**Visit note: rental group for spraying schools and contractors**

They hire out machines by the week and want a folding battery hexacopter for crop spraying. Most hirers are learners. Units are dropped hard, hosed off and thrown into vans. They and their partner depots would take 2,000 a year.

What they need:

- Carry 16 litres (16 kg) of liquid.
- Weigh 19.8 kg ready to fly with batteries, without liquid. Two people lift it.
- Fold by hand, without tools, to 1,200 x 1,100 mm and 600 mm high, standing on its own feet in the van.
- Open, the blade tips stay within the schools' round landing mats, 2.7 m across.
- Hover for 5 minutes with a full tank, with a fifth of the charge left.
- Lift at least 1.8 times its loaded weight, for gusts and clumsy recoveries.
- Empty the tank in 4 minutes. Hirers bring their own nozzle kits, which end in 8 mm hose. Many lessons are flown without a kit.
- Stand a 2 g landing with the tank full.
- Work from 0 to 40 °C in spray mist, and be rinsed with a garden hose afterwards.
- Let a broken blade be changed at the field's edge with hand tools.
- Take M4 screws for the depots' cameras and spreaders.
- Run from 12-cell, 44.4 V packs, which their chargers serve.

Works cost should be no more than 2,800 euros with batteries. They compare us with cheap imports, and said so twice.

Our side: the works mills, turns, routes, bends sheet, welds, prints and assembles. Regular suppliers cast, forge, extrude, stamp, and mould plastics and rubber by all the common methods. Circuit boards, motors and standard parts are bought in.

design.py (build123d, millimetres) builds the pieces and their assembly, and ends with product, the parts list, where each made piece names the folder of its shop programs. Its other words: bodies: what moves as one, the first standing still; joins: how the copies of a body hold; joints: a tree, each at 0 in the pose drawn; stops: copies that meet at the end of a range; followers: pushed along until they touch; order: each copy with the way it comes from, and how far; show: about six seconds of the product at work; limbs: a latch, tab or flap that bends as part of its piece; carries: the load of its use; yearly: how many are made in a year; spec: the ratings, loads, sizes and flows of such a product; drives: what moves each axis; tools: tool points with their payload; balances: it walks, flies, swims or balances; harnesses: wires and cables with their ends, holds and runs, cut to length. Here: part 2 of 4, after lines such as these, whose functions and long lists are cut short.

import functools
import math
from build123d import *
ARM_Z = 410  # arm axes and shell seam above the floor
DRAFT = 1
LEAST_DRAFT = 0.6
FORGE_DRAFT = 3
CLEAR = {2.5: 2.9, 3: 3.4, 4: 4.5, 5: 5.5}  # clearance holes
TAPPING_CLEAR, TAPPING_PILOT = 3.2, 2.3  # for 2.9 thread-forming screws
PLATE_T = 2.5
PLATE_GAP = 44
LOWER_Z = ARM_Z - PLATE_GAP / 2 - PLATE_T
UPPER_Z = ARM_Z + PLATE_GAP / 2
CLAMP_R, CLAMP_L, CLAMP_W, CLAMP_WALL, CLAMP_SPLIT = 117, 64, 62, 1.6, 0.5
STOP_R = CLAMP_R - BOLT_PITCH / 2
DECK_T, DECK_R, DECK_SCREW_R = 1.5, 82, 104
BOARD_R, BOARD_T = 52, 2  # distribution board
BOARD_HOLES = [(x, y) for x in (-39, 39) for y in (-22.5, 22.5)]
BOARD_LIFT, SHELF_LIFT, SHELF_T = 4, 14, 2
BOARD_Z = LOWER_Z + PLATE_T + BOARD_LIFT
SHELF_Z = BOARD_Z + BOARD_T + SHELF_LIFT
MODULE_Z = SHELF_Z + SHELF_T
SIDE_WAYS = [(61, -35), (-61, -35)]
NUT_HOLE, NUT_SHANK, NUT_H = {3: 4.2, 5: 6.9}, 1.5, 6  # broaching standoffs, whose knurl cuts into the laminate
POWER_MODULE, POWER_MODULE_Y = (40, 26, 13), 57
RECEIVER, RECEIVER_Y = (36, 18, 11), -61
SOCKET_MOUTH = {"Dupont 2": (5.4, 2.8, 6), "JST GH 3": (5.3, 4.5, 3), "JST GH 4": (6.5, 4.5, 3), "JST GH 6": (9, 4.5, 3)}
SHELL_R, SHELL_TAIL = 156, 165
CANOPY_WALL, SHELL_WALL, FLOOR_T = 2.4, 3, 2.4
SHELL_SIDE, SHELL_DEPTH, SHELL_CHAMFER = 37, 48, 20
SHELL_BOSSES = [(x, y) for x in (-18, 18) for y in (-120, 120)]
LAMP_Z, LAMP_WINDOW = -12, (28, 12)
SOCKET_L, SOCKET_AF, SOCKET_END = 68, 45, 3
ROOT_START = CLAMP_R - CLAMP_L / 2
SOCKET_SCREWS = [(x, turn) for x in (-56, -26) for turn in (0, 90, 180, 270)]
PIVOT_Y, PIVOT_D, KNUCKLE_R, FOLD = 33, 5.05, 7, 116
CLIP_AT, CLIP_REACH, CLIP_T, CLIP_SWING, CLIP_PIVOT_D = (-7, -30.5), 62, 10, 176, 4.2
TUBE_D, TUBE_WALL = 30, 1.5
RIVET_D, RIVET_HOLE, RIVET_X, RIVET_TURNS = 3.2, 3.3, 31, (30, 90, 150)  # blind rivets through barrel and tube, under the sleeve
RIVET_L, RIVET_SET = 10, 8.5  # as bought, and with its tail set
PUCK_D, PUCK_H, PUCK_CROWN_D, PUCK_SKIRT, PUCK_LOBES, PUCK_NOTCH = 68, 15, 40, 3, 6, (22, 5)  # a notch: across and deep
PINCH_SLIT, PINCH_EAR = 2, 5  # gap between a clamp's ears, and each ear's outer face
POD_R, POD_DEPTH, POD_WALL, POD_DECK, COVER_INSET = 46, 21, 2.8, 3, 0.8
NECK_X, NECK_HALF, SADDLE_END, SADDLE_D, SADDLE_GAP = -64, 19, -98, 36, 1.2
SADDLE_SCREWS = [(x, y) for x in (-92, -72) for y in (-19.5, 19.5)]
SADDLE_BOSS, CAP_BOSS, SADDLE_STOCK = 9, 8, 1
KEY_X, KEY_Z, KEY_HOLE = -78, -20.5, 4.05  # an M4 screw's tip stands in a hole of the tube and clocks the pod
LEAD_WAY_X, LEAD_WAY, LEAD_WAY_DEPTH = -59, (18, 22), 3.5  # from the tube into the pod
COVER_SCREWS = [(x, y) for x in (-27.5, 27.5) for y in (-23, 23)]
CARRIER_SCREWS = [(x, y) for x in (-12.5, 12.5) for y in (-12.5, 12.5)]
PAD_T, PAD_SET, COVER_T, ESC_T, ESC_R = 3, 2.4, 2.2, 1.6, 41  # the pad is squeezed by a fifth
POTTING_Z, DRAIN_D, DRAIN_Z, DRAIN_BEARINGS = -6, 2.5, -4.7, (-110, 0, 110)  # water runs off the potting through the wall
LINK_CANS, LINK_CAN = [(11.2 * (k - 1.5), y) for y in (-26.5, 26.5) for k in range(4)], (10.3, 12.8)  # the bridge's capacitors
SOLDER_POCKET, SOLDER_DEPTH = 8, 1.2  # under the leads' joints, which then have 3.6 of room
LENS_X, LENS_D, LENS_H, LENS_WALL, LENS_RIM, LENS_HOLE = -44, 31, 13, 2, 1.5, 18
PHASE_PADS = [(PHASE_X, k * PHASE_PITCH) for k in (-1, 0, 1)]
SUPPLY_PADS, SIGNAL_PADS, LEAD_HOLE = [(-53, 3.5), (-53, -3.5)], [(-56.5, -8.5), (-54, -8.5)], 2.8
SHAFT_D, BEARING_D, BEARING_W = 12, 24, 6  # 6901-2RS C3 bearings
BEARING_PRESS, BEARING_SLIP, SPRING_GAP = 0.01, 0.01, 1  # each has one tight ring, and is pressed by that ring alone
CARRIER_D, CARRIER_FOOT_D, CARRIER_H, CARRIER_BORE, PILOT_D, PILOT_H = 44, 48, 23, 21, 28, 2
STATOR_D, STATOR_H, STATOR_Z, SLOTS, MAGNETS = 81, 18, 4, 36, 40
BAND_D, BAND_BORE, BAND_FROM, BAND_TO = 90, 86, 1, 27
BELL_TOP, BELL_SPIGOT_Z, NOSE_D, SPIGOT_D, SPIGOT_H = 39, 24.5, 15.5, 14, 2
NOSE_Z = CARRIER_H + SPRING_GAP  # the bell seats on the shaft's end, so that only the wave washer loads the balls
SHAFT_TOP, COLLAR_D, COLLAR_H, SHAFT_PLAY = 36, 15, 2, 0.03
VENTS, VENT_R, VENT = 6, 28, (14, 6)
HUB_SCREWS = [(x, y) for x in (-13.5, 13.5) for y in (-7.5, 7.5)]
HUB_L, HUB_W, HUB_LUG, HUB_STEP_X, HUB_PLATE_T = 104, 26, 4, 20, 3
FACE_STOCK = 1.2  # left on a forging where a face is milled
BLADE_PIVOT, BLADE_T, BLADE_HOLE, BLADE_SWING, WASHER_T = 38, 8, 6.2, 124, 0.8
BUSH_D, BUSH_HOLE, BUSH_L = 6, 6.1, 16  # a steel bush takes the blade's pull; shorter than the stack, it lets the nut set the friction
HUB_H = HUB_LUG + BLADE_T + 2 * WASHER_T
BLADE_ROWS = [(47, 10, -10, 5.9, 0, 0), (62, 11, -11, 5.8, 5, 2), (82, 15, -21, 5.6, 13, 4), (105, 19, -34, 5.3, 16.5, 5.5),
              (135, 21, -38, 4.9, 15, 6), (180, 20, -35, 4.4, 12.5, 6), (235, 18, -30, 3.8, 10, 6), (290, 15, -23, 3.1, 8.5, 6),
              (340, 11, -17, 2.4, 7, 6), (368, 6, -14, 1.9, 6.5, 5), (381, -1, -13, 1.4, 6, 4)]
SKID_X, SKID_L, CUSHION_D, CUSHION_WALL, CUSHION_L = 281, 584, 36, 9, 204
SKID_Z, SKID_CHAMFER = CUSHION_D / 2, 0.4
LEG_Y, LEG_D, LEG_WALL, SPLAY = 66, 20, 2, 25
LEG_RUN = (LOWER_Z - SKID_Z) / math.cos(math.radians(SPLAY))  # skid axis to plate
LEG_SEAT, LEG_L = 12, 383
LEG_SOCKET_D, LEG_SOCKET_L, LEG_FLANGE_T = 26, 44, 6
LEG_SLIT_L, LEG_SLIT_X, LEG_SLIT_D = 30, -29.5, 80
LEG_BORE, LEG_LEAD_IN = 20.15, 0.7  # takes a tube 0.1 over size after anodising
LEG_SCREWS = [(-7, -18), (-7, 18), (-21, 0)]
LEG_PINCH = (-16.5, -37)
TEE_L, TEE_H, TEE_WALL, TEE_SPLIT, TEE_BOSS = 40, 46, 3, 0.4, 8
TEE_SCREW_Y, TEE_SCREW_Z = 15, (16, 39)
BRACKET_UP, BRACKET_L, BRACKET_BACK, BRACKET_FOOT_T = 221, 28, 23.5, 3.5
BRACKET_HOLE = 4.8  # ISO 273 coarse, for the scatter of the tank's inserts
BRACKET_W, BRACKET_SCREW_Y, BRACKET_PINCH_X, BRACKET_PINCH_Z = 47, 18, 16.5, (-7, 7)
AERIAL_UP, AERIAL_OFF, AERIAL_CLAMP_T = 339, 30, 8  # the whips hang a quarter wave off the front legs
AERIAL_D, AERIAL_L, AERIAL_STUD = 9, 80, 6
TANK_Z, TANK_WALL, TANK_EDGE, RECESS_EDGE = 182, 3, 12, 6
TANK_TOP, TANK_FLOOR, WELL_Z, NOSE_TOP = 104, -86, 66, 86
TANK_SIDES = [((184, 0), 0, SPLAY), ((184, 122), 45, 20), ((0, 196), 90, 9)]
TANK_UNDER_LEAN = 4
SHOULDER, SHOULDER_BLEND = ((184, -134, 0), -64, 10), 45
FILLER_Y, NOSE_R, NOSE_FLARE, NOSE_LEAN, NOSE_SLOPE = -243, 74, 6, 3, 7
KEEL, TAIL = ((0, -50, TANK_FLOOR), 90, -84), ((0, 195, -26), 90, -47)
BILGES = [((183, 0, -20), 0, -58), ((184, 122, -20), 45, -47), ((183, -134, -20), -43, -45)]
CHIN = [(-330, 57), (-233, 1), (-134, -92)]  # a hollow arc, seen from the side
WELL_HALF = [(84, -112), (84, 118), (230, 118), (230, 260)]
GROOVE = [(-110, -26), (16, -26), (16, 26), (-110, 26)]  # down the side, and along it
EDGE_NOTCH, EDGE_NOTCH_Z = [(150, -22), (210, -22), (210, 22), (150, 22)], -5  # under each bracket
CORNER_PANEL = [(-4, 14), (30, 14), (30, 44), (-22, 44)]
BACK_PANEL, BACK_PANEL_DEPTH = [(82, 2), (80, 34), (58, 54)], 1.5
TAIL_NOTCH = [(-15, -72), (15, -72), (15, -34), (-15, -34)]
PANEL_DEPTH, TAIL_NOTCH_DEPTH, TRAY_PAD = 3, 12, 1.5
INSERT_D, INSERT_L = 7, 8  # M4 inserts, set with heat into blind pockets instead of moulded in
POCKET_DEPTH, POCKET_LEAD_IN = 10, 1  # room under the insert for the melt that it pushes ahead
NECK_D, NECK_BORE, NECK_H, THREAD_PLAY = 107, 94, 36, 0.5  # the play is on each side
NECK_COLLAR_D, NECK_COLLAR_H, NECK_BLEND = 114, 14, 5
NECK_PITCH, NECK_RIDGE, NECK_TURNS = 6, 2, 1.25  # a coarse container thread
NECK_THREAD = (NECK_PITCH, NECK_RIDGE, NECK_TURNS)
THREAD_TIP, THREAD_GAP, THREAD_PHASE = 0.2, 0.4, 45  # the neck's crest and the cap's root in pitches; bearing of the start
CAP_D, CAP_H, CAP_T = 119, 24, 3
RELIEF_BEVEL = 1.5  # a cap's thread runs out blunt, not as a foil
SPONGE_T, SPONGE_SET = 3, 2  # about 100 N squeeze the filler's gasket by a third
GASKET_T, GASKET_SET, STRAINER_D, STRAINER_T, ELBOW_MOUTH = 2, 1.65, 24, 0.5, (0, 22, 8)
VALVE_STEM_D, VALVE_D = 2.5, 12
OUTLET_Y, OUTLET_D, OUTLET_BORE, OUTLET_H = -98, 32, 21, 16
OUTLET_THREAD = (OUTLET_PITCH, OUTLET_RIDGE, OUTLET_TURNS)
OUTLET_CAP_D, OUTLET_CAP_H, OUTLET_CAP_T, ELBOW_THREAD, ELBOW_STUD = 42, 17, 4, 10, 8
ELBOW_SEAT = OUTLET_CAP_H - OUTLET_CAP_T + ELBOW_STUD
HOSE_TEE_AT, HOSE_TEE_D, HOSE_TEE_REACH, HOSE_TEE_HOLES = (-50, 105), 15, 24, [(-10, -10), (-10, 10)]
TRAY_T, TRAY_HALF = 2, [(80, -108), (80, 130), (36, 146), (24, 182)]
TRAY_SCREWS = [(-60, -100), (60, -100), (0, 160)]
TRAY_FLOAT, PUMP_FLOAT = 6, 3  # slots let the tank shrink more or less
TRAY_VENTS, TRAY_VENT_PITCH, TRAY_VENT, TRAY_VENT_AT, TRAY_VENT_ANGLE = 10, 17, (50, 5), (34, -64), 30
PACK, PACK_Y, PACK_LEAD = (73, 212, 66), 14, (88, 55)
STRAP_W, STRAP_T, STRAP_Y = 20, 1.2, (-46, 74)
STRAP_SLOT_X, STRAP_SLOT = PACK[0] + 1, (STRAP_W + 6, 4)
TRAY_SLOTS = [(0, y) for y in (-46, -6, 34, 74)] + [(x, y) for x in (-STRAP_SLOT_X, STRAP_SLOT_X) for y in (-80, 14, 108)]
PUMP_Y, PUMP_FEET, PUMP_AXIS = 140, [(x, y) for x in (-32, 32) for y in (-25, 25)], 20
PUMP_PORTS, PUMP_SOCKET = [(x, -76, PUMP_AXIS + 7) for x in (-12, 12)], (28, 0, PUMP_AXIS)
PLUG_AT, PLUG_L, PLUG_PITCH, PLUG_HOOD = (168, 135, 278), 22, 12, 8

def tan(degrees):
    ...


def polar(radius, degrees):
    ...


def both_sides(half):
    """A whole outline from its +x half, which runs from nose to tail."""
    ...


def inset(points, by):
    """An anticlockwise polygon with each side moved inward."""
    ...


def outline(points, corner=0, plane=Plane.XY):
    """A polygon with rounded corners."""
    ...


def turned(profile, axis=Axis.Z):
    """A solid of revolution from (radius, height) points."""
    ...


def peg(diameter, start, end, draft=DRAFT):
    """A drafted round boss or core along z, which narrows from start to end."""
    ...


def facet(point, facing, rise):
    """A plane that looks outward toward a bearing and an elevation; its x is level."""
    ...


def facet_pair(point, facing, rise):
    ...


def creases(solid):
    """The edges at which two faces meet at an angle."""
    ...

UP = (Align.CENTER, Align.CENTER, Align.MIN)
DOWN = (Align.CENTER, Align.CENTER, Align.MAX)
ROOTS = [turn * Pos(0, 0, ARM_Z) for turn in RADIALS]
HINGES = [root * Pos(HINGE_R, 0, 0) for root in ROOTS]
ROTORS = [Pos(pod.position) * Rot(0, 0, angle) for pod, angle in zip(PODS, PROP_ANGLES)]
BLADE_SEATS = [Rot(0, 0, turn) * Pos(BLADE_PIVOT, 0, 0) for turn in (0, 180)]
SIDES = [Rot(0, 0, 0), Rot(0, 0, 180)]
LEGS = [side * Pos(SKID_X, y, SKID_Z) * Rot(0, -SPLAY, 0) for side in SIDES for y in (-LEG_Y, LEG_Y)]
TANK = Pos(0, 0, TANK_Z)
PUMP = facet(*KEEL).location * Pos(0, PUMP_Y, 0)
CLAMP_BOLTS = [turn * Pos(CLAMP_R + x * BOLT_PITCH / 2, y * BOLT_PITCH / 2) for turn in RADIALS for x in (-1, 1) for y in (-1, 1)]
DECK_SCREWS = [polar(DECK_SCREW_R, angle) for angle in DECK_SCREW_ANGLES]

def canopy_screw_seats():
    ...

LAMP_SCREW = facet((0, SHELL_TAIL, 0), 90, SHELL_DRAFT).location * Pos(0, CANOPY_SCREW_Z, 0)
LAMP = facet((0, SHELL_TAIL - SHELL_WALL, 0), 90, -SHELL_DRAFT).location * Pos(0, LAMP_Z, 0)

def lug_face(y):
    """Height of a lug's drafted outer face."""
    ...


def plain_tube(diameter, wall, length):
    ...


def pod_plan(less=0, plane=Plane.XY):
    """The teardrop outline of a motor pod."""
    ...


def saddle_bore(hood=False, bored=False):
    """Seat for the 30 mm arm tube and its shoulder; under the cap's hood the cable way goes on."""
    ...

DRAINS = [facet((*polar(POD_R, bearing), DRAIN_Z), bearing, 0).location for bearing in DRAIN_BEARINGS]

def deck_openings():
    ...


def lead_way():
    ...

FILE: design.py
def make_motor_mount(machined=True):
    under = Plane.XY.rotated((180, 0, 0))
    with BuildPart() as mount:
        add(turned([(0, SADDLE_END), (TUBE_D / 2 + 0.5, SADDLE_END), (SADDLE_D / 2, SADDLE_END + 0.4), (SADDLE_D / 2, -84), (POD_DEPTH - 0.5, NECK_X + 4), (0, NECK_X + 4)], Axis.X))
        split(bisect_by=Plane.XY, keep=Keep.BOTTOM)
        extrude(pod_plan(plane=under), POD_DEPTH, taper=2)
        extrude(outline([(-92, -22.5), (-52, -22.5), (-52, 22.5), (-92, 22.5)], plane=under), POD_DECK, taper=2)
        with Locations(*SADDLE_SCREWS):
            add(peg(8.4, 0, -SADDLE_BOSS, 2))
        extrude(pod_plan(POD_WALL, Plane.XY.offset(-POD_DEPTH)), POD_DEPTH - POD_DECK, taper=2.2, mode=Mode.SUBTRACT)
        with Locations(*COVER_SCREWS):
            add(peg(8, -POD_DECK, ESC_T - POD_DEPTH, 2.2))
        with Locations((KEY_X, 0)):
            add(peg(10, -TUBE_D / 2, KEY_Z, 5))
        add(saddle_bore(bored=machined), mode=Mode.SUBTRACT)
        if machined:
            with Locations((KEY_X, 0)):  # M4
                Hole(2)
            with Locations(*DRAINS):
                Cylinder(DRAIN_D / 2, 4 * POD_WALL, mode=Mode.SUBTRACT)
            extrude(deck_openings(), -POD_DECK, mode=Mode.SUBTRACT)
            extrude(lead_way(), -LEAD_WAY_DEPTH, mode=Mode.SUBTRACT)
            with Locations(*CARRIER_SCREWS):
                Hole(CLEAR[4] / 2)
            with Locations(*SADDLE_SCREWS):  # M3
                Cylinder(1.5, SADDLE_BOSS, align=DOWN, mode=Mode.SUBTRACT)
            with Locations(*[(x, y, ESC_T - POD_DEPTH) for x, y in COVER_SCREWS]):
                add(tapped(3, 8), rotation=(180, 0, 0), mode=Mode.SUBTRACT)
    return mount.part


PITCH = {3: 0.5, 4: 0.7, 5: 0.8}


def tapped(d, depth):
    """A blind tapped hole down from z = 0, drilled three pitches deeper."""
    core, drilled = (d - PITCH[d]) / 2, depth + 3 * PITCH[d]
    return turned([(0, 0), (d / 2, 0), (d / 2, -depth), (core, -depth), (core, -drilled), (0, -drilled - 0.6 * core)])


def make_mount_cap(drilled=True):
    r = SADDLE_D / 2
    with BuildPart() as cap:
        add(turned([(0, SADDLE_END), (r - 2.5, SADDLE_END), (r, SADDLE_END + 0.4), (r, -61), (r - 2, -49), (r - 3.5, -47.5), (0, -46.5)], Axis.X))
        extrude(outline([(-92, -22.5), (-72, -22.5), (-72, 22.5), (-92, 22.5)]), SADDLE_GAP + 3, taper=FORGE_DRAFT)
        with Locations(*SADDLE_SCREWS):
            add(peg(8.4, 0, CAP_BOSS, FORGE_DRAFT))
        split(bisect_by=Plane.XY.offset(SADDLE_GAP), keep=Keep.TOP)
        add(saddle_bore(hood=True, bored=drilled), mode=Mode.SUBTRACT)
        if drilled:
            with Locations(*SADDLE_SCREWS):
                Hole(CLEAR[3] / 2)
    return cap.part


def solder_pockets():
    with BuildSketch() as pockets:
        for pads in (SUPPLY_PADS, PHASE_PADS):
            with Locations((pads[0][0], 0)):
                SlotCenterToCenter(2 * abs(pads[0][1]), SOLDER_POCKET, rotation=90)
    return pockets.sketch


def make_pod_cover(drilled=True):
    """Ribbed heat sink that shuts the pod from below; z = 0 is its inner face."""
    under = Plane.XY.rotated((180, 0, 0))
    with BuildPart() as cover:
        extrude(pod_plan(COVER_INSET, under), COVER_T, taper=8)
        with BuildSketch(under.offset(COVER_T)):  # cooling ribs
            with Locations((6, 0)):
                with GridLocations(1, 6, 1, 7):
                    SlotOverall(52, 2.4)
        extrude(amount=2, taper=8)
        with Locations(*COVER_SCREWS):
            add(peg(7, 0, PAD_SET, 5))
        with Locations((LENS_X, 0)):  # pilot for the lens
            add(peg(LENS_D - 2 * LENS_WALL - 0.4, -COVER_T, -COVER_T - 1, 8))
        if drilled:
            with Locations(*COVER_SCREWS):
                Hole(CLEAR[3] / 2)
            with Locations((LENS_X, 0)):
                Hole(LENS_HOLE / 2)
            extrude(solder_pockets(), -SOLDER_DEPTH, mode=Mode.SUBTRACT)
    return cover.part


def make_pod_pad():
    """Soft sheet that leads the controller's heat into the cover, and seals the pod's rim."""
    with BuildPart() as pad:
        with BuildSketch():
            add(pod_plan(COVER_INSET))
            with Locations(*COVER_SCREWS):
                Circle(3.75, mode=Mode.SUBTRACT)
            with Locations((LENS_X, 0)):
                Circle(LENS_HOLE / 2, mode=Mode.SUBTRACT)
            add(solder_pockets(), mode=Mode.SUBTRACT)
        extrude(amount=PAD_T)
    return pad.part


def make_lens():
    """A hollow dome; z = 0 is the rim that is bonded to the cover."""
    r, inner = LENS_D / 2, LENS_D / 2 - LENS_WALL
    with BuildPart() as lens:
        with BuildSketch(Plane.XZ):
            with BuildLine():
                Polyline((inner - 0.05, -LENS_RIM), (inner, 0), (r - 0.05, 0), (r, -LENS_RIM))
                RadiusArc((r, -LENS_RIM), (1.5, -LENS_H), 16)
                Polyline((1.5, -LENS_H), (0, -LENS_H), (0, LENS_WALL - LENS_H), (1.5, LENS_WALL - LENS_H))
                RadiusArc((inner - 0.05, -LENS_RIM), (1.5, LENS_WALL - LENS_H), 16 - LENS_WALL)
            make_face()
        revolve()
    return lens.part


def make_speed_controller():
    with BuildPart() as board:
        with BuildSketch():
            add(pod_plan(POD_R - ESC_R))
            with Locations(*COVER_SCREWS):
                Circle(1.6, mode=Mode.SUBTRACT)
            with Locations(*SUPPLY_PADS, *PHASE_PADS):
                Circle(LEAD_HOLE / 2, mode=Mode.SUBTRACT)
        extrude(amount=ESC_T)
    return board.part


def make_stator_carrier():
    seat, bore, edge = (BEARING_D - BEARING_PRESS) / 2, CARRIER_BORE / 2, 0.3
    lower, upper, slip = BEARING_W - PILOT_H, CARRIER_H - BEARING_W, BEARING_D / 2 + BEARING_SLIP  # the lower ring is bonded
    profile = [(seat + edge, -PILOT_H), (PILOT_D / 2 - edge, -PILOT_H), (PILOT_D / 2, edge - PILOT_H), (PILOT_D / 2, 0), (CARRIER_FOOT_D / 2, 0),
               (CARRIER_FOOT_D / 2, STATOR_Z), (CARRIER_D / 2 - 0.02, STATOR_Z), (CARRIER_D / 2 - 0.02, CARRIER_H - 0.5), (CARRIER_D / 2 - 0.52, CARRIER_H),
               (seat + edge, CARRIER_H), (seat, CARRIER_H - edge), (seat, upper), (bore, upper), (bore, lower), (slip, lower), (slip, edge - PILOT_H)]
    with BuildPart() as carrier:
        add(turned(profile))
        with Locations(*CARRIER_SCREWS):
            add(tapped(4, 9), rotation=(180, 0, 0), mode=Mode.SUBTRACT)
    return carrier.part


SHAFT_STEPS = [(SHAFT_D + BEARING_PRESS, -PILOT_H, BEARING_W - PILOT_H), (SHAFT_D - BEARING_SLIP, BEARING_W - PILOT_H, CARRIER_H),
               (SHAFT_D - SHAFT_PLAY, CARRIER_H, SHAFT_TOP)]


def make_motor_shaft():
    """Its collar takes the thrust. It is tight in the lower bearing, and slides in the upper one and in the bell."""
    foot = -PILOT_H - COLLAR_H
    *seats, (end, _) = [(d / 2, z) for d, *span in SHAFT_STEPS for z in span]
    with BuildPart() as shaft:
        add(turned([(0, foot), (COLLAR_D / 2, foot), (COLLAR_D / 2, -PILOT_H), *seats, (end, SHAFT_TOP - 0.5), (end - 0.5, SHAFT_TOP), (0, SHAFT_TOP)]))
        with Locations((0, 0, SHAFT_TOP)):
            add(tapped(5, 9), mode=Mode.SUBTRACT)
    return shaft.part


def bell_vent():
    with BuildSketch() as vent:
        with Locations((VENT_R, 0)):
            SlotOverall(*VENT, rotation=90)
    return vent.sketch


def make_bell(stock=0):
    """Top of the rotor. With stock: as forged, before it is turned and milled."""
    r, spigot, nose = BAND_D / 2, BAND_BORE / 2 - 0.02, NOSE_D / 2
    skim = FACE_STOCK if stock else 0
    profile = [(0, NOSE_Z - stock), (nose, NOSE_Z - stock), (nose, NOSE_Z), (nose + 0.3, 25), (9.5, 26.5), (10, 29), (22, 29), (34, 27.3), (40.4, 27), (40.6, BELL_SPIGOT_Z),
               (spigot + stock, BELL_SPIGOT_Z), (spigot + 1.3 * stock, BAND_TO), (r, BAND_TO), (r - 0.1, 29), (r - 1.5, 30), (34, 30.3), (21, 32.2), (20, BELL_TOP),
               (20 - skim / 4, BELL_TOP + skim), (SPIGOT_D / 2 + skim, BELL_TOP + skim), (SPIGOT_D / 2 + 0.8 * skim, BELL_TOP + SPIGOT_H), (0, BELL_TOP + SPIGOT_H)]
    with BuildPart() as bell:
        add(turned(list(dict.fromkeys(profile))))
        if not stock:
            with BuildSketch(Plane.XY.offset(BAND_TO)):
                with PolarLocations(0, VENTS):
                    add(bell_vent())
            extrude(amount=BELL_TOP - BAND_TO, mode=Mode.SUBTRACT)
            add(peg(SHAFT_D, NOSE_Z, SHAFT_TOP, 0), mode=Mode.SUBTRACT)
            Hole(CLEAR[5] / 2)
            with Locations(*HUB_SCREWS):  # M3
                Hole(1.5)
    return bell.part


def hub_plan():
    """Dog-bone outline of the hub and its top plate."""
    half = [(HUB_W / 2, -HUB_L / 2), (HUB_W / 2, -30), (HUB_W / 2 - 3, -24), (HUB_W / 2, -18)]
    return outline([(y, x) for x, y in both_sides(half + [(x, -y) for x, y in reversed(half)])], 6)


def make_prop_hub(machined=True):
    with BuildPart() as hub:
        extrude(hub_plan(), HUB_LUG + FACE_STOCK, taper=FORGE_DRAFT)
        with BuildSketch():
            RectangleRounded(37, HUB_W - 2, 4)
        extrude(amount=HUB_H + FACE_STOCK, taper=FORGE_DRAFT)
        if machined:  # the milled faces set the gap for the blades
            split(bisect_by=Plane.XY.offset(HUB_H), keep=Keep.BOTTOM)
            with Locations((0, 0, HUB_LUG)):
                with PolarLocations(HUB_STEP_X, 2):
                    Box(HUB_L, HUB_L, HUB_H, align=(Align.MIN, Align.CENTER, Align.MIN), mode=Mode.SUBTRACT)
            Hole(SPIGOT_D / 2 + 0.05)
            with Locations(*HUB_SCREWS):
                Hole(CLEAR[3] / 2)
            with Locations(*BLADE_SEATS):
                Hole(BUSH_HOLE / 2)
    return hub.part


def make_hub_plate():
    with BuildPart() as plate:
        with BuildSketch():
            add(hub_plan())
            Circle(5, mode=Mode.SUBTRACT)
            with Locations(*HUB_SCREWS):
                Circle(CLEAR[3] / 2, mode=Mode.SUBTRACT)
            with Locations(*BLADE_SEATS):
                Circle(BUSH_HOLE / 2, mode=Mode.SUBTRACT)
        extrude(amount=HUB_PLATE_T)
    return plate.part


def aerofoil(radius, lead, trail, thick, angle, camber):
    """One blade section, with a 0.7 land at its trailing edge."""
    stations = [1, 0.75, 0.5, 0.3, 0.14, 0.04]

    def point(s, side):
        y = lead + (trail - lead) * s
        arch = 4 * s * (1 - s) * (lead - trail) * camber / 100
        bulge = 1.3 * math.sqrt(s) * (1 - s) * (thick - 0.4)
        return (y, y * tan(angle) + arch + side * (bulge + 0.35 * math.sqrt(s)))

    points = [point(s, 1) for s in stations] + [point(0, 1)] + [point(s, -1) for s in reversed(stations)]
    spacing = [1 - math.sqrt(s) for s in stations] + [1] + [1 + math.sqrt(s) for s in reversed(stations)]
    with BuildSketch(Plane.YZ.offset(radius - BLADE_PIVOT)) as section:
        with BuildLine():
            add(Edge.make_spline([Vector(p) for p in points], parameters=spacing))
            Line(points[-1], points[0])
        make_face()
    return section.sketch.face()


@functools.cache
def make_blade_ccw():
    with BuildPart() as blade:
        loft([aerofoil(*row) for row in BLADE_ROWS])
        with BuildSketch():
            with Locations((2, 0)):
                RectangleRounded(26.6, 23, 9.5)
        extrude(amount=BLADE_T / 2, taper=DRAFT, both=True)
        for face in (Plane.XY, Plane.XY.rotated((180, 0, 0))):  # pockets round the washers' seats
            with BuildSketch(face.offset(-BLADE_T / 2)):
                with Locations((2, 0)):
                    RectangleRounded(21.6, 18, 7)
                Circle(5.5, mode=Mode.SUBTRACT)
                for angle in (45, -45):
                    Rectangle(40, 2, rotation=angle, mode=Mode.SUBTRACT)
            extrude(amount=1.8, mode=Mode.SUBTRACT)
        Hole(BLADE_HOLE / 2)
    return blade.part


def make_blade_cw():
    with BuildPart() as blade:
        mirror(make_blade_ccw(), Plane.XZ)
    return blade.part


# ================================================================ landing gear
LEG_FLANGE = Plane.XY.rotated((0, SPLAY, 0))  # the plate's underside, seen from a leg socket


def make_leg_socket(machined=True):
    """z runs up the leg, from where its axis meets the plate."""
    under = Plane.XY.rotated((180, 0, 0))
    (pinch_x, pinch_z), draft = LEG_PINCH, 1.5
    with BuildPart() as socket:
        extrude(outline([(9, -9), (9, 9), (-7, 28), (-29, 0), (-7, -28)], 6, under.offset(-15)), 30, taper=draft)
        split(bisect_by=LEG_FLANGE.offset(-LEG_FLANGE_T), keep=Keep.TOP)
        add(peg(LEG_SOCKET_D + 2, 8, -LEG_SOCKET_L, draft))
        ear = PINCH_EAR + (15 - pinch_z) * tan(draft)
        extrude(outline([(-22, -ear), (-8, -ear), (-8, ear), (-22, ear)], 2, under.offset(-15)), 15 + LEG_SOCKET_L, taper=draft)
        split(bisect_by=LEG_FLANGE, keep=Keep.BOTTOM)
        if machined:
            add(peg(LEG_BORE, -LEG_SOCKET_L, -LEG_SEAT, 0), mode=Mode.SUBTRACT)
            add(peg(LEG_BORE + 2 * LEG_LEAD_IN, -LEG_SOCKET_L, 2 - LEG_SOCKET_L, 45), mode=Mode.SUBTRACT)
            with Locations((LEG_SLIT_X, 0, LEG_SLIT_L - LEG_SOCKET_L - LEG_SLIT_D / 2)):  # sawn slit
                Cylinder(LEG_SLIT_D / 2, PINCH_SLIT, rotation=(90, 0, 0), mode=Mode.SUBTRACT)
            with Locations(Pos(pinch_x, 0, pinch_z) * Rot(-90, 0, 0)):
                Cylinder(CLEAR[3] / 2, 8, align=UP, mode=Mode.SUBTRACT)
                Cylinder(1.5, 8, align=DOWN, mode=Mode.SUBTRACT)  # M3
            with Locations(*[LEG_FLANGE.location * Pos(x, y) for x, y in LEG_SCREWS]):
                add(tapped(3, 7), mode=Mode.SUBTRACT)
    return socket.part


def make_leg():
    return plain_tube(LEG_D, LEG_WALL, LEG_L)


def make_skid():
    with BuildPart() as skid:
        add(plain_tube(LEG_D, TUBE_WALL, SKID_L))
        chamfer(skid.edges().filter_by(GeomType.CIRCLE), SKID_CHAMFER)
    return skid.part


def make_cushion():
    return plain_tube(CUSHION_D, CUSHION_WALL, CUSHION_L)


def make_tee_half():
    """Two of these, face to face, clamp a leg (along z) to a skid (along y)."""
    r = LEG_D / 2
    with BuildPart() as half:
        rim, end = r + TEE_WALL + 0.2, TEE_L / 2
        add(turned([(0, -end), (r, -end), (rim, 0.5 - end), (rim, end - 0.5), (r, end), (0, end)]), rotation=(90, 0, 0))
        Cylinder(r + TEE_WALL, TEE_H, align=UP)
        with Locations(*[Pos(0, y, z) * Rot(0, 90, 0) for y in (-TEE_SCREW_Y, TEE_SCREW_Y) for z in TEE_SCREW_Z]):
            add(peg(9, 0, TEE_BOSS))
        split(bisect_by=Plane.YZ.offset(TEE_SPLIT), keep=Keep.TOP)
        Cylinder(r, TEE_L, rotation=(90, 0, 0), mode=Mode.SUBTRACT)
        Cylinder(r, TEE_H, align=UP, mode=Mode.SUBTRACT)
        for y, d in ((TEE_SCREW_Y, TAPPING_CLEAR), (-TEE_SCREW_Y, TAPPING_PILOT)):
            with Locations(*[(0, y, z) for z in TEE_SCREW_Z]):
                Cylinder(d / 2, 30, rotation=(0, 90, 0), mode=Mode.SUBTRACT)
    return half.part


def tank_bracket_section():
    with BuildSketch() as section:
        Circle(LEG_D / 2 + 2.8)
        with Locations((BRACKET_PINCH_X - 1, 0)):
            Rectangle(11, 2 * PINCH_EAR)
        with Locations((-16, 0)):
            Rectangle(10, 5)
        with Locations((BRACKET_FOOT_T / 2 - BRACKET_BACK, 0)):
            Rectangle(BRACKET_FOOT_T, BRACKET_W)
        fillet(section.vertices(), 1.2)
        Circle(LEG_D / 2, mode=Mode.SUBTRACT)
    return section.sketch


def make_tank_bracket():
    with BuildPart() as bracket:
        extrude(tank_bracket_section(), BRACKET_L / 2, both=True)
        with Locations((BRACKET_PINCH_X, 0)):
            Box(20, PINCH_SLIT, BRACKET_L, mode=Mode.SUBTRACT)
        with Locations(*[Pos(BRACKET_PINCH_X, 0, z) * Rot(-90, 0, 0) for z in BRACKET_PINCH_Z]):
            Cylinder(CLEAR[3] / 2, PINCH_EAR, align=UP, mode=Mode.SUBTRACT)
            Cylinder(1.5, PINCH_EAR, align=DOWN, mode=Mode.SUBTRACT)  # M3
        with Locations((-BRACKET_BACK, BRACKET_SCREW_Y), (-BRACKET_BACK, -BRACKET_SCREW_Y)):
            Cylinder(BRACKET_HOLE / 2, 10, rotation=(0, 90, 0), mode=Mode.SUBTRACT)
    return bracket.part


def make_aerial_clamp(drilled=True):
    with BuildPart() as clamp:
        with BuildSketch() as section:
            Circle(LEG_D / 2 + 2.5)
            with Locations((BRACKET_PINCH_X - 1, 0)):
                Rectangle(11, 2 * PINCH_EAR)
            with Locations((0, AERIAL_OFF / 2)):
                Rectangle(3.5, AERIAL_OFF)
            with Locations((0, AERIAL_OFF)):
                Circle(AERIAL_STUD)
            fillet(section.vertices(), 1.2)
            Circle(LEG_D / 2, mode=Mode.SUBTRACT)
            with Locations((BRACKET_PINCH_X, 0)):
                Rectangle(20, PINCH_SLIT, mode=Mode.SUBTRACT)
        extrude(amount=AERIAL_CLAMP_T / 2)
        draft(clamp.faces().filter_by(Axis.Z, reverse=True), Plane.XY, LEAST_DRAFT)
        mirror(about=Plane.XY)
        with Locations((0, AERIAL_OFF)):  # M6
            add(peg(AERIAL_STUD if drilled else 4.6, -AERIAL_CLAMP_T, AERIAL_CLAMP_T, 0 if drilled else DRAFT), mode=Mode.SUBTRACT)
        if drilled:
            with Locations((BRACKET_PINCH_X, 0)):
                Cylinder(CLEAR[3] / 2, 4 * PINCH_EAR, rotation=(90, 0, 0), mode=Mode.SUBTRACT)
    return clamp.part


# ================================================================ tank
GROOVES = [TANK.inverse() * leg * Pos(-BRACKET_BACK, 0, BRACKET_UP) * Rot(0, 90, 0) for leg in LEGS]
EDGE_NOTCHES = [side * Pos(0, y, EDGE_NOTCH_Z) * Rot(180, 0, 0) for side in SIDES for y in (-LEG_Y, LEG_Y)]
CHIN_ARC = Edge.make_three_point_arc(*[(0, y, z) for y, z in CHIN])


def on_chin(x, share):
    """A seat on the chin, that share of the way down it."""
    along = CHIN_ARC % share
    return Plane(CHIN_ARC @ share + Vector(x, 0, 0), x_dir=(1, 0, 0), z_dir=(0, along.Z, -along.Y)).location


def tank_side(point, facing, lean):
    """The planes of a side and its mirror image; the rounded edge between the leans lies on the waist."""
    core = Vector(point) - Vector(polar(TANK_EDGE, facing))
    return [plane.offset(TANK_EDGE) for plane in facet_pair(tuple(core), facing, lean)]


BACK = tank_side(*TANK_SIDES[-1])[0].offset(-BACK_PANEL_DEPTH).location


def hollow(plan, corner, depth, lean, wall, ramp=0, even=False):
    """A recess with leaning sides and a rounded floor at z = 0, grown by a wall.
    ramp: the lean of its -x side; even: its corners keep one radius all the way up."""
    def spread(z, angle):
        return z * tan(angle) + wall / math.cos(math.radians(angle))

    def rim(z):
        extra = spread(z, ramp or lean) - spread(z, lean)
        corners = [(x - extra * (x == min(plan)[0]), y) for x, y in plan]
        if even:
            edge = outline(inset(plan, -z * tan(lean)), corner, Plane.XY.offset(z)).wire()
            return Face(edge.offset_2d(spread(0, lean)) if wall else edge)
        return outline(inset(corners, -spread(z, lean)), corner + spread(z, lean), Plane.XY.offset(z)).face()

    with BuildPart() as recess:
        loft([rim(-wall), rim(depth)], ruled=True)
        fillet(recess.edges().group_by(Axis.Z)[0], 3 + wall)
    return recess.part


@functools.cache
def tank_core():
    """The tank within its rounded edges: the filler's nose sweeps out into the two front shoulders."""
    floor, height = TANK_FLOOR + TANK_EDGE, TANK_TOP - TANK_FLOOR - 2 * TANK_EDGE
    r = NOSE_R - TANK_EDGE - floor * tan(NOSE_LEAN)
    x, y = polar(r, -NOSE_FLARE)
    flank = x - (FILLER_Y + y) * tan(NOSE_FLARE)
    sides = [p for point, facing, lean in TANK_SIDES for rise in (lean, -TANK_UNDER_LEAN) for p in tank_side(point, facing, rise)]
    under = [p for each in (KEEL, TAIL, *BILGES) for p in facet_pair(*each)]
    with BuildPart() as core:
        with Locations((0, 0, floor)):
            Box(500, 500, height, align=UP)
        for plane in facet_pair(*SHOULDER):
            split(bisect_by=plane.offset(-TANK_EDGE), keep=Keep.BOTTOM)
        with BuildSketch(Plane.XY.offset(floor)):
            with BuildLine():
                tip = ThreePointArc((-x, FILLER_Y + y), (0, FILLER_Y - r), (x, FILLER_Y + y))
                Polyline(tip @ 1, (flank, 0), (-flank, 0), tip @ 0)
            make_face()
        extrude(amount=height, taper=NOSE_LEAN)
        fillet([e for e in creases(core.part) if abs((e % 0).Z) > 0.9 and abs(e.center().X) < flank], SHOULDER_BLEND + TANK_EDGE)
        for plane in [*sides, *under, facet((0, FILLER_Y, NOSE_TOP), -90, 90 - NOSE_SLOPE)]:
            split(bisect_by=plane.offset(-TANK_EDGE), keep=Keep.BOTTOM)
        with Locations(CHIN_ARC.arc_center):
            Cylinder(CHIN_ARC.radius + TANK_EDGE, 500, rotation=(0, 90, 0), mode=Mode.SUBTRACT)
    return core.part


@functools.cache
def tank_form(wall=0):
    """The tank's outside, or with a wall the room inside it."""
    with BuildPart() as form:
        add(tank_core())
        offset(amount=TANK_EDGE - wall, kind=Kind.ARC)
        with Locations((0, 0, WELL_Z)):  # battery well, open to the rear
            add(hollow(both_sides(WELL_HALF), 14, 60, 18, wall, even=True), mode=Mode.SUBTRACT)
        with Locations(*EDGE_NOTCHES):
            add(hollow(EDGE_NOTCH, 8, 60, 20, wall), mode=Mode.SUBTRACT)
        with Locations(facet(*TAIL).offset(-TAIL_NOTCH_DEPTH).location):
            add(hollow(TAIL_NOTCH, 6, 20, 25, wall), mode=Mode.SUBTRACT)
        fillet(creases(form.part), RECESS_EDGE - wall)
        with Locations(*GROOVES):  # the feet of the legs' brackets lie in these
            add(hollow(GROOVE, 8, 12, 40, wall), mode=Mode.SUBTRACT)
        for hand, side in zip((1, -1), tank_side(*TANK_SIDES[1])):
            with Locations(side.location * Pos(hand * 58, 0, -PANEL_DEPTH)):
                add(hollow([(hand * x, y) for x, y in CORNER_PANEL][::hand], 7, 8, 65, wall), mode=Mode.SUBTRACT)
        with Locations(BACK):
            add(hollow(both_sides(BACK_PANEL), 7, 8, 60, wall), mode=Mode.SUBTRACT)
    return form.part


BRACKET_INSERTS = [groove * Pos(0, y, 0) for groove in GROOVES for y in (-BRACKET_SCREW_Y, BRACKET_SCREW_Y)]
TRAY_INSERTS = [Pos(x, y, WELL_Z + TRAY_PAD) for x, y in TRAY_SCREWS]

PUMP_INSERTS = [PUMP * Pos(x, y, 0) for x, y in PUMP_FEET]
SPARE_INSERTS = [  # for camera, radar and spreader
    *[on_chin(x, share) for x in (-38, 38) for share in (0.75, 0.86)], on_chin(0, 0.45),
    *[facet(*TAIL).location * Pos(x, up) for x in (-38, 38) for up in (-14, -38)],
    *[BACK * Pos(x, up) for x in (-38, 38) for up in (8, 48)],
    *[Pos(x, y, TANK_TOP) for x in (-115, 115) for y in (-LEG_Y, LEG_Y)],
]
INSERTS = [*BRACKET_INSERTS, *TRAY_INSERTS, *PUMP_INSERTS, *SPARE_INSERTS]
FILLER = Pos(0, FILLER_Y, NOSE_TOP)
OUTLET = Pos(0, OUTLET_Y, TANK_FLOOR) * Rot(0, 180, 0)


def helix(root, crest, tip, start, pitch, turns=1):
    """A right-hand 60 degree thread or groove, from a wall of radius root to a tip of that width."""
    sunk = root + math.copysign(0.3, root - crest)
    foot = tip / 2 + abs(crest - sunk) * tan(30)
    section = outline([(sunk, start - foot), (crest, start - tip / 2), (crest, start + tip / 2), (sunk, start + foot)], plane=Plane.XZ)
    with BuildPart() as coil:
        sweep(section, Edge.make_helix(pitch, pitch * turns, root, (0, 0, start)), is_frenet=True)
    return Rot(0, 0, THREAD_PHASE) * coil.part


def thread_start(pitch, turns):
    """How far under a neck's rim its thread begins."""
    return pitch * (turns + 1.25)


def insert_pocket(wall):
    """A blind pocket with its lead-in, or with a wall the boss that the melt builds round it; z = 0 is the tank's skin."""
    mouth = POCKET_LEAD_IN + wall
    with BuildPart() as pocket:
        add(peg(INSERT_D + 2 * wall, 0, -POCKET_DEPTH - wall, 0))
        fillet(pocket.edges().sort_by(Axis.Z)[0], 1 + wall)
        add(peg(INSERT_D + 2 * (wall + mouth + 1), 1, -mouth, 45))
    return pocket.part


@functools.cache
def tank_skin(wall=0):
    """The form with both necks, still shut, and the pockets for the inserts."""
    with BuildPart() as skin:
        add(tank_form(wall))
        with Locations(FILLER):  # collar under the cap
            r, top = NECK_COLLAR_D / 2 - wall, NECK_COLLAR_H - 0.4 * wall
            add(turned([(0, -TANK_EDGE), (r, -TANK_EDGE), (r, top), (r - 4, top + 4), (0, top + 4)]))
        fillet(skin.edges(Select.NEW).sort_by(SortBy.LENGTH)[-1], NECK_BLEND + wall)
        for place, d, height, (pitch, depth, turns) in ((FILLER, NECK_D, NECK_H, NECK_THREAD), (OUTLET, OUTLET_D, OUTLET_H, OUTLET_THREAD)):
            with Locations(place):
                add(peg(d - 2 * wall, -2 * TANK_WALL, height - wall, 0))
                if not wall:
                    add(helix(d / 2, d / 2 + depth, THREAD_TIP * pitch, height - thread_start(pitch, turns), pitch, turns))
        with Locations(*TRAY_INSERTS):  # pads lift the tray over its straps
            add(peg(30 - wall, -2 * TRAY_PAD - wall, -wall, 40))
        with Locations(*INSERTS):
            add(insert_pocket(wall), mode=Mode.SUBTRACT)
    return skin.part


def make_tank():
    """One moulding; the filler and the outlet are the only openings in its wall."""
    with BuildPart() as tank:
        add(tank_skin())
        add(tank_skin(TANK_WALL), mode=Mode.SUBTRACT)
        for place, height, d in ((FILLER, NECK_H, NECK_BORE), (OUTLET, OUTLET_H, OUTLET_BORE)):
            with Locations(place * Pos(0, 0, height)):
                Cylinder(d / 2, 4 * TANK_WALL, mode=Mode.SUBTRACT)
    return tank.part


def cap_groove_start(rim, pitch, turns):
    """The middle of a cap's groove, from its mouth, when its flank bears under the neck's thread."""
    return rim - thread_start(pitch, turns) + (THREAD_GAP - THREAD_TIP) * pitch / 2 + THREAD_PLAY * tan(30) - 0.03


def cap_bore(neck, depth, gasket, pitch, height, turns, moulded):
    """What a screw cap loses inside: the bore with lead-in and relief, and each turn of the groove."""
    # The thread is chased, not unscrewed from its core
    crest = neck / 2 + THREAD_PLAY
    if moulded:
        return [peg(2 * crest - 0.4, 0, depth)]
    root, relief, start = crest + height, depth - pitch - 1, cap_groove_start(depth - gasket, pitch, turns) % pitch
    clear = root + 0.1
    bore = turned([(0, 0), (clear, 0), (crest, clear - crest), (crest, relief - RELIEF_BEVEL), (clear, relief), (clear, depth), (0, depth)])
    return [bore, *[helix(crest, root, THREAD_GAP * pitch, z, pitch, min(1, (relief - z) / pitch + 0.45))
                    for z in (start + k * pitch for k in range(-2, 3)) if -1.4 * pitch < z < relief + 0.4 * pitch]]


def make_filler_cap(moulded=False):
    r = CAP_D / 2
    with BuildPart() as cap:
        add(turned([(0, 0), (r - 1.4, 0), (r - 1.7, CAP_H - 2), (r - 4, CAP_H), (0, CAP_H)]))
        with BuildPart():  # grip lobes
            add(turned([(r - 4, 0), (r, 0), (r - 0.4, CAP_H - 4.5), (r - 4, CAP_H - 1.5)]))
            with BuildSketch():
                with PolarLocations(r, 12):
                    Rectangle(14, 17)
            extrude(amount=CAP_H, taper=2, mode=Mode.INTERSECT)
        with BuildSketch(Plane.XY.offset(CAP_H)):  # a ring and three ribs round the vent boss
            Circle(51.5)
            Circle(48.5, mode=Mode.SUBTRACT)
            with PolarLocations(30, 3, start_angle=-90):
                Rectangle(40, 3)
        extrude(amount=1.2)
        add(peg(26, CAP_H, CAP_H + CAP_T, 15))
        add(peg(20, CAP_H - CAP_T, CAP_H, 15), mode=Mode.SUBTRACT)
        Hole(VALVE_STEM_D / 2)
        with PolarLocations(VALVE_D / 2 - 2.5, 3):  # air comes in here, past the umbrella valve
            Hole(0.75)
        for cut in cap_bore(NECK_D, CAP_H - CAP_T, SPONGE_SET, *NECK_THREAD, moulded):
            add(cut, mode=Mode.SUBTRACT)
    return cap.part


def make_outlet_cap(moulded=False):
    with BuildPart() as cap:
        add(peg(OUTLET_CAP_D - 2, 0, OUTLET_CAP_H))
        with PolarLocations(OUTLET_CAP_D / 2 - 1.6, 12):
            add(peg(3.2, 0, OUTLET_CAP_H - 1))
        add(peg(17, OUTLET_CAP_H, ELBOW_SEAT))
        for cut in cap_bore(OUTLET_D, OUTLET_CAP_H - OUTLET_CAP_T, GASKET_SET, *OUTLET_THREAD, moulded):
            add(cut, mode=Mode.SUBTRACT)
        if moulded:
            add(peg(ELBOW_THREAD - 1.5, ELBOW_SEAT - ELBOW_STUD, ELBOW_SEAT), mode=Mode.SUBTRACT)
        else:
            Hole(ELBOW_THREAD / 2)  # M10 x 1 for the push-in elbow
    return cap.part


def make_filler_gasket():
    """Closed-cell EPDM sponge; its rim sits behind the cap's thread."""
    return plain_tube(NECK_D + 2 * (NECK_RIDGE + THREAD_PLAY), 7, SPONGE_T)


def make_outlet_gasket():
    """It lies round the strainer's flange, on the neck itself."""
    return plain_tube(OUTLET_D + 2, (OUTLET_D + 2 - STRAINER_D) / 2, GASKET_T)


def make_battery_tray():
    with BuildPart() as tray:
        with BuildSketch():
            add(outline(both_sides(TRAY_HALF), 9))
            for hand in (1, -1):
                x, y = TRAY_VENT_AT
                with Locations(*[(hand * x, y + k * TRAY_VENT_PITCH) for k in range(TRAY_VENTS)]):
                    SlotOverall(*TRAY_VENT, rotation=hand * TRAY_VENT_ANGLE, mode=Mode.SUBTRACT)
                with Locations(*[(hand * STRAP_SLOT_X, y) for y in STRAP_Y]):
                    SlotOverall(*STRAP_SLOT, rotation=90, mode=Mode.SUBTRACT)
            with Locations(*TRAY_SLOTS):
                SlotOverall(*STRAP_SLOT, rotation=90, mode=Mode.SUBTRACT)
            for x, y in TRAY_SCREWS:
                with Locations((x, y)):
                    SlotCenterToCenter(TRAY_FLOAT, CLEAR[4], rotation=0 if x else 90, mode=Mode.SUBTRACT)
        extrude(amount=TRAY_T)
    return tray.part


# ================================================================ bought parts
def make_screw(standard, d, length):
    """Origin under the head; the shank points to -z."""
    r = d / 2
    if standard == "ISO4762":
        head, key = {3: 5.5, 4: 7, 5: 8.5}[d] / 2, {3: 2.5, 4: 3, 5: 4}[d]
        crown_line = [(head, 0.9 * d), (0.9 * head, d), (0, d)]
    elif standard == "ISO7380":
        head, key = 0.95 * d, {2.5: 1.5, 3: 2, 4: 2.5, 5: 3}[d]
        crown_line = [(head, 0.08 * d), (0.86 * d, 0.22 * d), (0.42 * d, 0.55 * d), (0, 0.55 * d)]
    else:
        head, key = 2.75, 2
        crown_line = [(head, 1.4), (1.8, 2.4), (0, 2.4)]
    tip = [(0.3, -length), (r, 0.8 * d - length)] if standard == "TAPPING" else [(0.38 * d, -length), (r, 0.12 * d - length)]
    with BuildPart() as screw:
        add(turned([(0, -length), *tip, (r, 0), (head, 0), *crown_line]))
        with BuildSketch(Plane.XY.offset(crown_line[-1][1])):
            RegularPolygon(key / 2, 6, major_radius=False)
        extrude(amount=-0.55 * crown_line[-1][1], mode=Mode.SUBTRACT)
    return screw.part


def make_locknut(d):
    flats, hexagon, height = {3: (5.5, 2.4, 4), 4: (7, 3.2, 5), 5: (8, 4.7, 6.2)}[d]
    with BuildPart() as nut:
        with BuildSketch():
            RegularPolygon(flats / 2, 6, major_radius=False)
        extrude(amount=hexagon)
        add(peg(0.94 * flats, hexagon, height, 16))
        Hole(d / 2)
    return nut.part


def make_press_nut(d):
    r, shank = {3: 5.56, 5: 9.53}[d] / 2, NUT_HOLE[d] / 2
    return turned([(d / 2, -NUT_SHANK), (shank, -NUT_SHANK), (shank, 0), (r, 0), (r, NUT_H), (d / 2, NUT_H)])


def make_tank_insert():
    """z = 0 is the tank's skin."""
    return turned([(2, -INSERT_L), (INSERT_D / 2, -INSERT_L), (INSERT_D / 2, 0), (2, 0)])  # its knurl, which melts into the pocket's wall, is left off


def make_grommet(bore):
    r = bore / 2
    return turned([(r, -0.5), (r + 1, -1.5), (r + 4, -1.5), (r + 4, 0), (r + 2, 0), (r + 2, FLOOR_T), (r + 3, FLOOR_T),
                   (r + 2, FLOOR_T + 1.5), (r + 1, FLOOR_T + 1.5), (r, FLOOR_T + 0.5)])


def make_stator():
    with BuildPart() as stator:
        with BuildSketch():
            Circle(STATOR_D / 2)
            Circle(CARRIER_D / 2, mode=Mode.SUBTRACT)
            with PolarLocations(36, SLOTS, start_angle=180 / SLOTS):
                Rectangle(14, 1.6, mode=Mode.SUBTRACT)
        extrude(amount=STATOR_H)
        for face, way in ((0, -1), (STATOR_H, 1)):  # end turns
            add(turned([(28, face), (39, face), (37.5, face + 2.5 * way), (29.5, face + 2.5 * way)]))
    return stator.part


def make_magnet_ring():
    with BuildPart() as ring:
        add(plain_tube(BAND_D, (BAND_D - BAND_BORE) / 2, BAND_TO - BAND_FROM))
        with BuildSketch(Plane.XY.offset(STATOR_Z - BAND_FROM)):
            with PolarLocations(STATOR_D / 2 + 1.7, MAGNETS):
                Rectangle(2.4, 5)
        extrude(amount=STATOR_H)
    return ring.part


def socket_seat(size, socket):
    """The middle of a socket's mouth; z points out, and x along the pins."""
    _, facing, along, height = socket
    return facet((0, 0, 0), facing, 0).location * Pos(along, height, size[1 if facing % 180 else 0] / 2)


def make_module(size, *sockets):
    with BuildPart() as module:
        with BuildSketch():
            RectangleRounded(*size[:2], 3)
        extrude(amount=size[2])
        chamfer(module.edges().group_by(Axis.Z)[-1], 1)
        for socket in sockets:
            with Locations(socket_seat(size, socket)):
                Box(*SOCKET_MOUTH[socket[0]], align=DOWN, mode=Mode.SUBTRACT)
    return module.part


def make_pack():
    with BuildPart() as pack:
        Box(*PACK, align=UP)
        fillet(pack.edges(), 4)
    return pack.part


def make_strap():
    height = PACK[2] + TRAY_T
    with BuildPart() as strap:
        with BuildSketch(Plane.XZ):
            for grow, mode in ((STRAP_T, Mode.ADD), (0, Mode.SUBTRACT)):
                with BuildSketch(mode=mode) as loop:
                    with Locations((0, height / 2)):
                        Rectangle(2 * (PACK[0] + grow), height + 2 * grow)
                    fillet(loop.vertices().group_by(Axis.Y)[-1], 4 + grow)
        extrude(amount=STRAP_W / 2, both=True)
    return strap.part


def make_puck():
    """A raised middle, and a rim of six lobes that reach down round the mast's head; z = 0 is its taped face."""
    r, crown_r, (notch_d, notch_depth) = PUCK_D / 2, PUCK_CROWN_D / 2, PUCK_NOTCH
    with BuildPart() as puck:
        with BuildSketch(Plane.XZ):
            with BuildLine():
                Polyline((0, PUCK_H), (0, 0), (r - 6.5, 0), (r - 3, -PUCK_SKIRT), (r - 0.5, -PUCK_SKIRT))
                ThreePointArc((r - 0.5, -PUCK_SKIRT), (r - 2.5, 4.5), (crown_r + 2, PUCK_H - 6))
                Line((crown_r + 2, PUCK_H - 6), (crown_r - 1, PUCK_H - 2))
                RadiusArc((crown_r - 1, PUCK_H - 2), (0, PUCK_H), -92)
            make_face()
        revolve()
        with PolarLocations(r - notch_depth + notch_d / 2, PUCK_LOBES):
            add(peg(notch_d, -PUCK_SKIRT, PUCK_H, -20), mode=Mode.SUBTRACT)
    return puck.part


def make_status_lamp():
    """z = 0 lies on the inside of the lower shell."""
    with BuildPart() as lamp:
        with Locations((0, 6, 0)):
            Box(36, 30, 9, align=DOWN)
        with BuildSketch():
            SlotOverall(LAMP_WINDOW[0] - 0.4, LAMP_WINDOW[1] - 0.4)
        extrude(amount=SHELL_WALL + 1)
        with Locations(LAMP.inverse() * LAMP_SCREW):
            Cylinder(1.5, 11, align=DOWN, mode=Mode.SUBTRACT)
    return lamp.part


def make_pump():
    """Feet on z = 0; motor along +y, diaphragm head and two push-in ports at -y."""
    shaft_line = Pos(0, 0, PUMP_AXIS) * Rot(-90, 0, 0)
    with BuildPart() as pump:
        with BuildSketch():
            RectangleRounded(76, 62, 6)
            for x, y in PUMP_FEET:
                with Locations((x, y)):
                    SlotCenterToCenter(PUMP_FLOAT, CLEAR[4], rotation=math.degrees(math.atan2(y, x)), mode=Mode.SUBTRACT)
        extrude(amount=3)
        Box(24, 56, 8, align=UP)
        with Locations(shaft_line):
            add(turned([(0, -34), (18, -34), (18, 41), (15, 44), (0, 44)]))
        with BuildSketch(Plane(shaft_line).offset(-64)):
            RectangleRounded(52, 38, 10)
        extrude(amount=30)
        with Locations(*[Pos(port) * Rot(-90, 0, 0) for port in PUMP_PORTS]):
            Cylinder(7, 12, align=UP)
            Cylinder(2.5, 18, align=UP, mode=Mode.SUBTRACT)
        with Locations(Pos(PUMP_SOCKET) * Rot(0, 90, 0)):  # M12 socket
            Cylinder(6, 13, align=DOWN)
        with Locations(shaft_line):
            add(peg(34, -60, -54, 0), mode=Mode.SUBTRACT)  # valve chamber
            add(pump_rotor_form(0.04), mode=Mode.SUBTRACT)
    return pump.part


def pump_rotor_form(play=0):
    return turned([(0, -46 - play), (3 + play, -46 - play), (3 + play, -22 - play), (11 + play, -22 - play), (11 + play, 26 + play),
                   (3 + play, 26 + play), (3 + play, 44), (0, 44)])


def make_elbow():
    """Push-in elbow for 8 mm hose; thread toward -z, mouth toward +y."""
    with BuildPart() as elbow:
        add(turned([(0, -ELBOW_STUD), (ELBOW_THREAD / 2, -ELBOW_STUD), (ELBOW_THREAD / 2, 0), (7.5, 0), (7.5, 13), (5.5, 15), (0, 15)]))
        with Locations(Pos(0, 0, ELBOW_MOUTH[2]) * Rot(-90, 0, 0)):
            Cylinder(6.5, ELBOW_MOUTH[1], align=UP)
            Cylinder(2.5, ELBOW_MOUTH[1], align=UP, mode=Mode.SUBTRACT)
        add(peg(6, -ELBOW_STUD, 11, 0), mode=Mode.SUBTRACT)
    return elbow.part


def make_hose_tee():
    """The pump feeds its stem at -x; the other two ports stay shut until the optional nozzles' hoses are pushed in."""
    r, reach = HOSE_TEE_D / 2, HOSE_TEE_REACH
    port = turned([(0, 0), (r - 1.5, 0), (r - 1.5, 7), (r - 0.2, 8), (r - 0.2, reach - 3), (5, reach - 3), (5, reach - 1.5), (r - 0.5, reach - 1.5),
                   (r - 0.5, reach), (0, reach)], Axis.X)
    with BuildPart() as tee:
        extrude(outline([(-14, -14), (3, -14), (3, 14), (-14, 14)], 4), r, both=True)
        with PolarLocations(0, 3, start_angle=90, angular_range=270):
            add(port)
            add(turned([(0, -2), (2.5, -2), (2.5, reach), (0, reach)], Axis.X), mode=Mode.SUBTRACT)
        with Locations(*HOSE_TEE_HOLES):
            Hole(1.6)
    return tee.part


def make_vent_valve():
    """Lets air in as the tank empties, and no liquid out; z = 0 is its seat inside the cap."""
    stem, r = VALVE_STEM_D / 2, VALVE_D / 2
    return turned([(0, -1.6), (2, -1.5), (r, -0.5), (r, 0), (stem, 0), (stem, CAP_T), (stem + 0.5, CAP_T), (0.8, CAP_T + 1.5), (0, CAP_T + 1.5)])


def make_strainer():
    """Perforated thimble that stands in the outlet neck."""
    with BuildPart() as strainer:
        add(turned([(0, -14), (10, -14), (10, 0), (STRAINER_D / 2, 0), (STRAINER_D / 2, STRAINER_T), (9.5, STRAINER_T), (9.5, -13.5), (0, -13.5)]))
        with GridLocations(3.2, 3.2, 4, 4):
            Hole(1.2)
    return strainer.part


def make_battery_plug():
    """One half of a keyed two-pole plug pair, with a ribbed grip and a hood over the solder cups; its face is x = 0."""
    y, z, grip = PLUG_PITCH, PLUG_PITCH / 2, PLUG_L - PLUG_HOOD
    section = [(-y, -z), (y - 3, -z), (y, 3 - z), (y, z - 3), (y - 3, z), (-y, z)]
    with BuildPart() as plug:
        extrude(outline(section, 1.5, Plane.YZ), grip)
        loft([outline(inset(section, by), 2, Plane.YZ.offset(x)).face() for x, by in ((grip, 0.4), (PLUG_L, 1.4))])
        with Locations((grip / 2, 0, z), (grip / 2, 0, -z)):
            with GridLocations(2.5, 1, 4, 1):
                Box(1.2, PLUG_PITCH + 2, 1, mode=Mode.SUBTRACT)
    return plug.part


def make_aerial():
    """Sleeve dipole; its coax leaves through the stud, and the plug passes the clamp's tapped hole."""
    r, stud = AERIAL_D / 2, AERIAL_STUD / 2
    return turned([(0, -AERIAL_L), (r - 2, -AERIAL_L), (r - 1, 1.5 - AERIAL_L), (r, -20), (r, 0), (stud, 0), (stud, AERIAL_CLAMP_T), (0, AERIAL_CLAMP_T)])


def make_blind_rivet():
    """Its tail swells behind the tube's wall as it is set."""
    r = RIVET_D / 2
    return turned([(0, -RIVET_SET), (r, -RIVET_SET), (r, 0), (2 * r, 0), (2 * r, 0.3), (r, 1), (0, 1)])


def make_o_ring(bore, cord):
    with BuildPart() as ring:
        Torus((bore + cord) / 2, cord / 2)
    return ring.part


def make_thumb_screw():
    """DIN 464 M4 x 10."""
    return turned([(0, -10), (1.5, -10), (2, -9.5), (2, 0), (4, 0), (4, 6), (7.6, 6), (8, 6.4), (8, 9.1), (7.6, 9.5), (0, 9.5)])


def make_potting():
    """Poured through the lead way into the shut pod, until it covers every part and joint of the controller."""
    top = ESC_T - POD_DEPTH
    with BuildPart() as potting:
        extrude(pod_plan(POD_WALL, Plane.XY.offset(-POD_DEPTH)), POD_DEPTH + POTTING_Z, taper=2.2)
        split(bisect_by=Plane.XY.offset(top), keep=Keep.TOP)
        with Locations(*COVER_SCREWS):
            add(peg(8, -POD_DECK, top, 2.2), mode=Mode.SUBTRACT)
        with Locations(*[(x, y, top) for x, y in LINK_CANS]):  # it closes round cans and leads; their room is drawn plain
            Cylinder(LINK_CAN[0] / 2, LINK_CAN[1], align=UP, mode=Mode.SUBTRACT)
        with BuildSketch():
            add(deck_openings().faces().sort_by(Axis.X)[-1])
            with Locations((SUPPLY_PADS[0][0] - 3, -2)):
                RectangleRounded(17, 22, 3)
        extrude(amount=top, mode=Mode.SUBTRACT)
    return potting.part


# ================================================================ places of the copies
def on(frames, *places):
    """Every place in every frame; a place is a Location or a point."""
    return [frame * (p if isinstance(p, Location) else Pos(*p)) for frame in frames for p in places]


def at_height(points, z, turn=Location()):
    return [Pos(x, y, z) * turn for x, y in points]


FLIP, ALONG_X, TO_Y = Rot(180, 0, 0), Rot(0, 90, 0), Rot(-90, 0, 0)
SEAM = Pos(0, 0, ARM_Z)
BLADES = on(ROTORS, *BLADE_SEATS)
LEG_SOCKETS = on(LEGS, (0, 0, LEG_RUN))
BRACKETS = on(LEGS, (0, 0, BRACKET_UP))
AERIAL_CLAMPS = [LEGS[0] * Pos(0, 0, AERIAL_UP), LEGS[3] * Pos(0, 0, AERIAL_UP) * FLIP]
TEE_HALVES = on(LEGS, *SIDES)
SKIDS = on(SIDES, Pos(SKID_X, 0, SKID_Z) * TO_Y)
PUMP_AT = TANK * PUMP
CAP_AT = TANK * FILLER * Pos(0, 0, NECK_H + SPONGE_SET + CAP_T - CAP_H)
OUTLET_CAP_AT = TANK * OUTLET * Pos(0, 0, OUTLET_H + GASKET_SET + OUTLET_CAP_T - OUTLET_CAP_H)
ELBOW_AT = OUTLET_CAP_AT * Pos(0, 0, ELBOW_SEAT)
HOSE_TEE = Pos(*HOSE_TEE_AT, ARM_Z - SHELL_DEPTH - HOSE_TEE_D / 2)
PLUGS = [Pos(PLUG_AT), Pos(-PLUG_AT[0], *PLUG_AT[1:]) * SIDES[1]]
PIVOT_SEAT, CLIP_SEAT = lug_face(PIVOT_Y - 3), lug_face(abs(CLIP_AT[1]) - 3)
HUB_TOP = BELL_TOP + HUB_H + HUB_PLATE_T

PLACES = {
    "Lower plate": [Pos(0, 0, LOWER_Z)],
    "Upper plate": [Pos(0, 0, UPPER_Z)],
    "Deck": [Pos(0, 0, UPPER_Z + PLATE_T)],
    "Deck screw": at_height(DECK_SCREWS, UPPER_Z + PLATE_T + DECK_T),
    "Press nut M3": at_height(BOARD_HOLES, LOWER_Z, FLIP) + at_height(DECK_SCREWS, UPPER_Z, FLIP),
    "Press nut M5": on(CLAMP_BOLTS, Pos(0, 0, LOWER_Z) * FLIP),
    "Root clamp": on(ROOTS, Pos(CLAMP_R, 0, 0) * FLIP, (CLAMP_R, 0, 0)),
    "Clamp bolt": on(CLAMP_BOLTS, (0, 0, UPPER_Z + PLATE_T)),
    "Stop screw": on(ROOTS, (STOP_R, 0, PLATE_GAP / 2)),
    "Distribution board": [Pos(0, 0, BOARD_Z)],
    "Board spacer": at_height(BOARD_HOLES, BOARD_Z - BOARD_LIFT),
    "Shelf spacer": at_height(BOARD_HOLES, BOARD_Z + BOARD_T),
    "Shelf": [Pos(0, 0, SHELF_Z)],
    "Shelf screw": at_height(BOARD_HOLES, MODULE_Z),
    "Flight controller": [Pos(0, 0, MODULE_Z)],
    "Power module": [Pos(0, POWER_MODULE_Y, MODULE_Z)],
    "Receiver": [Pos(0, RECEIVER_Y, MODULE_Z)],
    "Canopy": [SEAM],
    "Lower shell": [SEAM],
    "Canopy screw": on([SEAM], *canopy_screw_seats()),
    "Shell screw": at_height(SHELL_BOSSES, LOWER_Z + PLATE_T),
    "Status lamp": [SEAM * LAMP],
    "Lamp screw": [SEAM * LAMP_SCREW],
    "Main grommet": [Pos(0, 0, ARM_Z - SHELL_DEPTH)],
    "Side grommet": at_height(SIDE_WAYS, ARM_Z - SHELL_DEPTH),
    "Arm collar": on(ROOTS, (SHELL_R, 0, 0)),
    "Root tube": on(ROOTS, (ROOT_START, 0, 0)),
    "Hinge root": HINGES,
    "Hinge screw": on(HINGES, *[Pos(x, 0, 0) * Rot(turn, 0, 0) * Pos(0, 0, SOCKET_AF / 2) for x, turn in SOCKET_SCREWS]),
    "Hinge arm": HINGES,
    "Pivot bolt": on(HINGES, (0, PIVOT_Y, PIVOT_SEAT)),
    "Pivot nut": on(HINGES, Pos(0, PIVOT_Y, -PIVOT_SEAT) * FLIP),
    "Lock sleeve": on(HINGES, ALONG_X),
    "Stowage clip": on(HINGES, CLIP_AT),
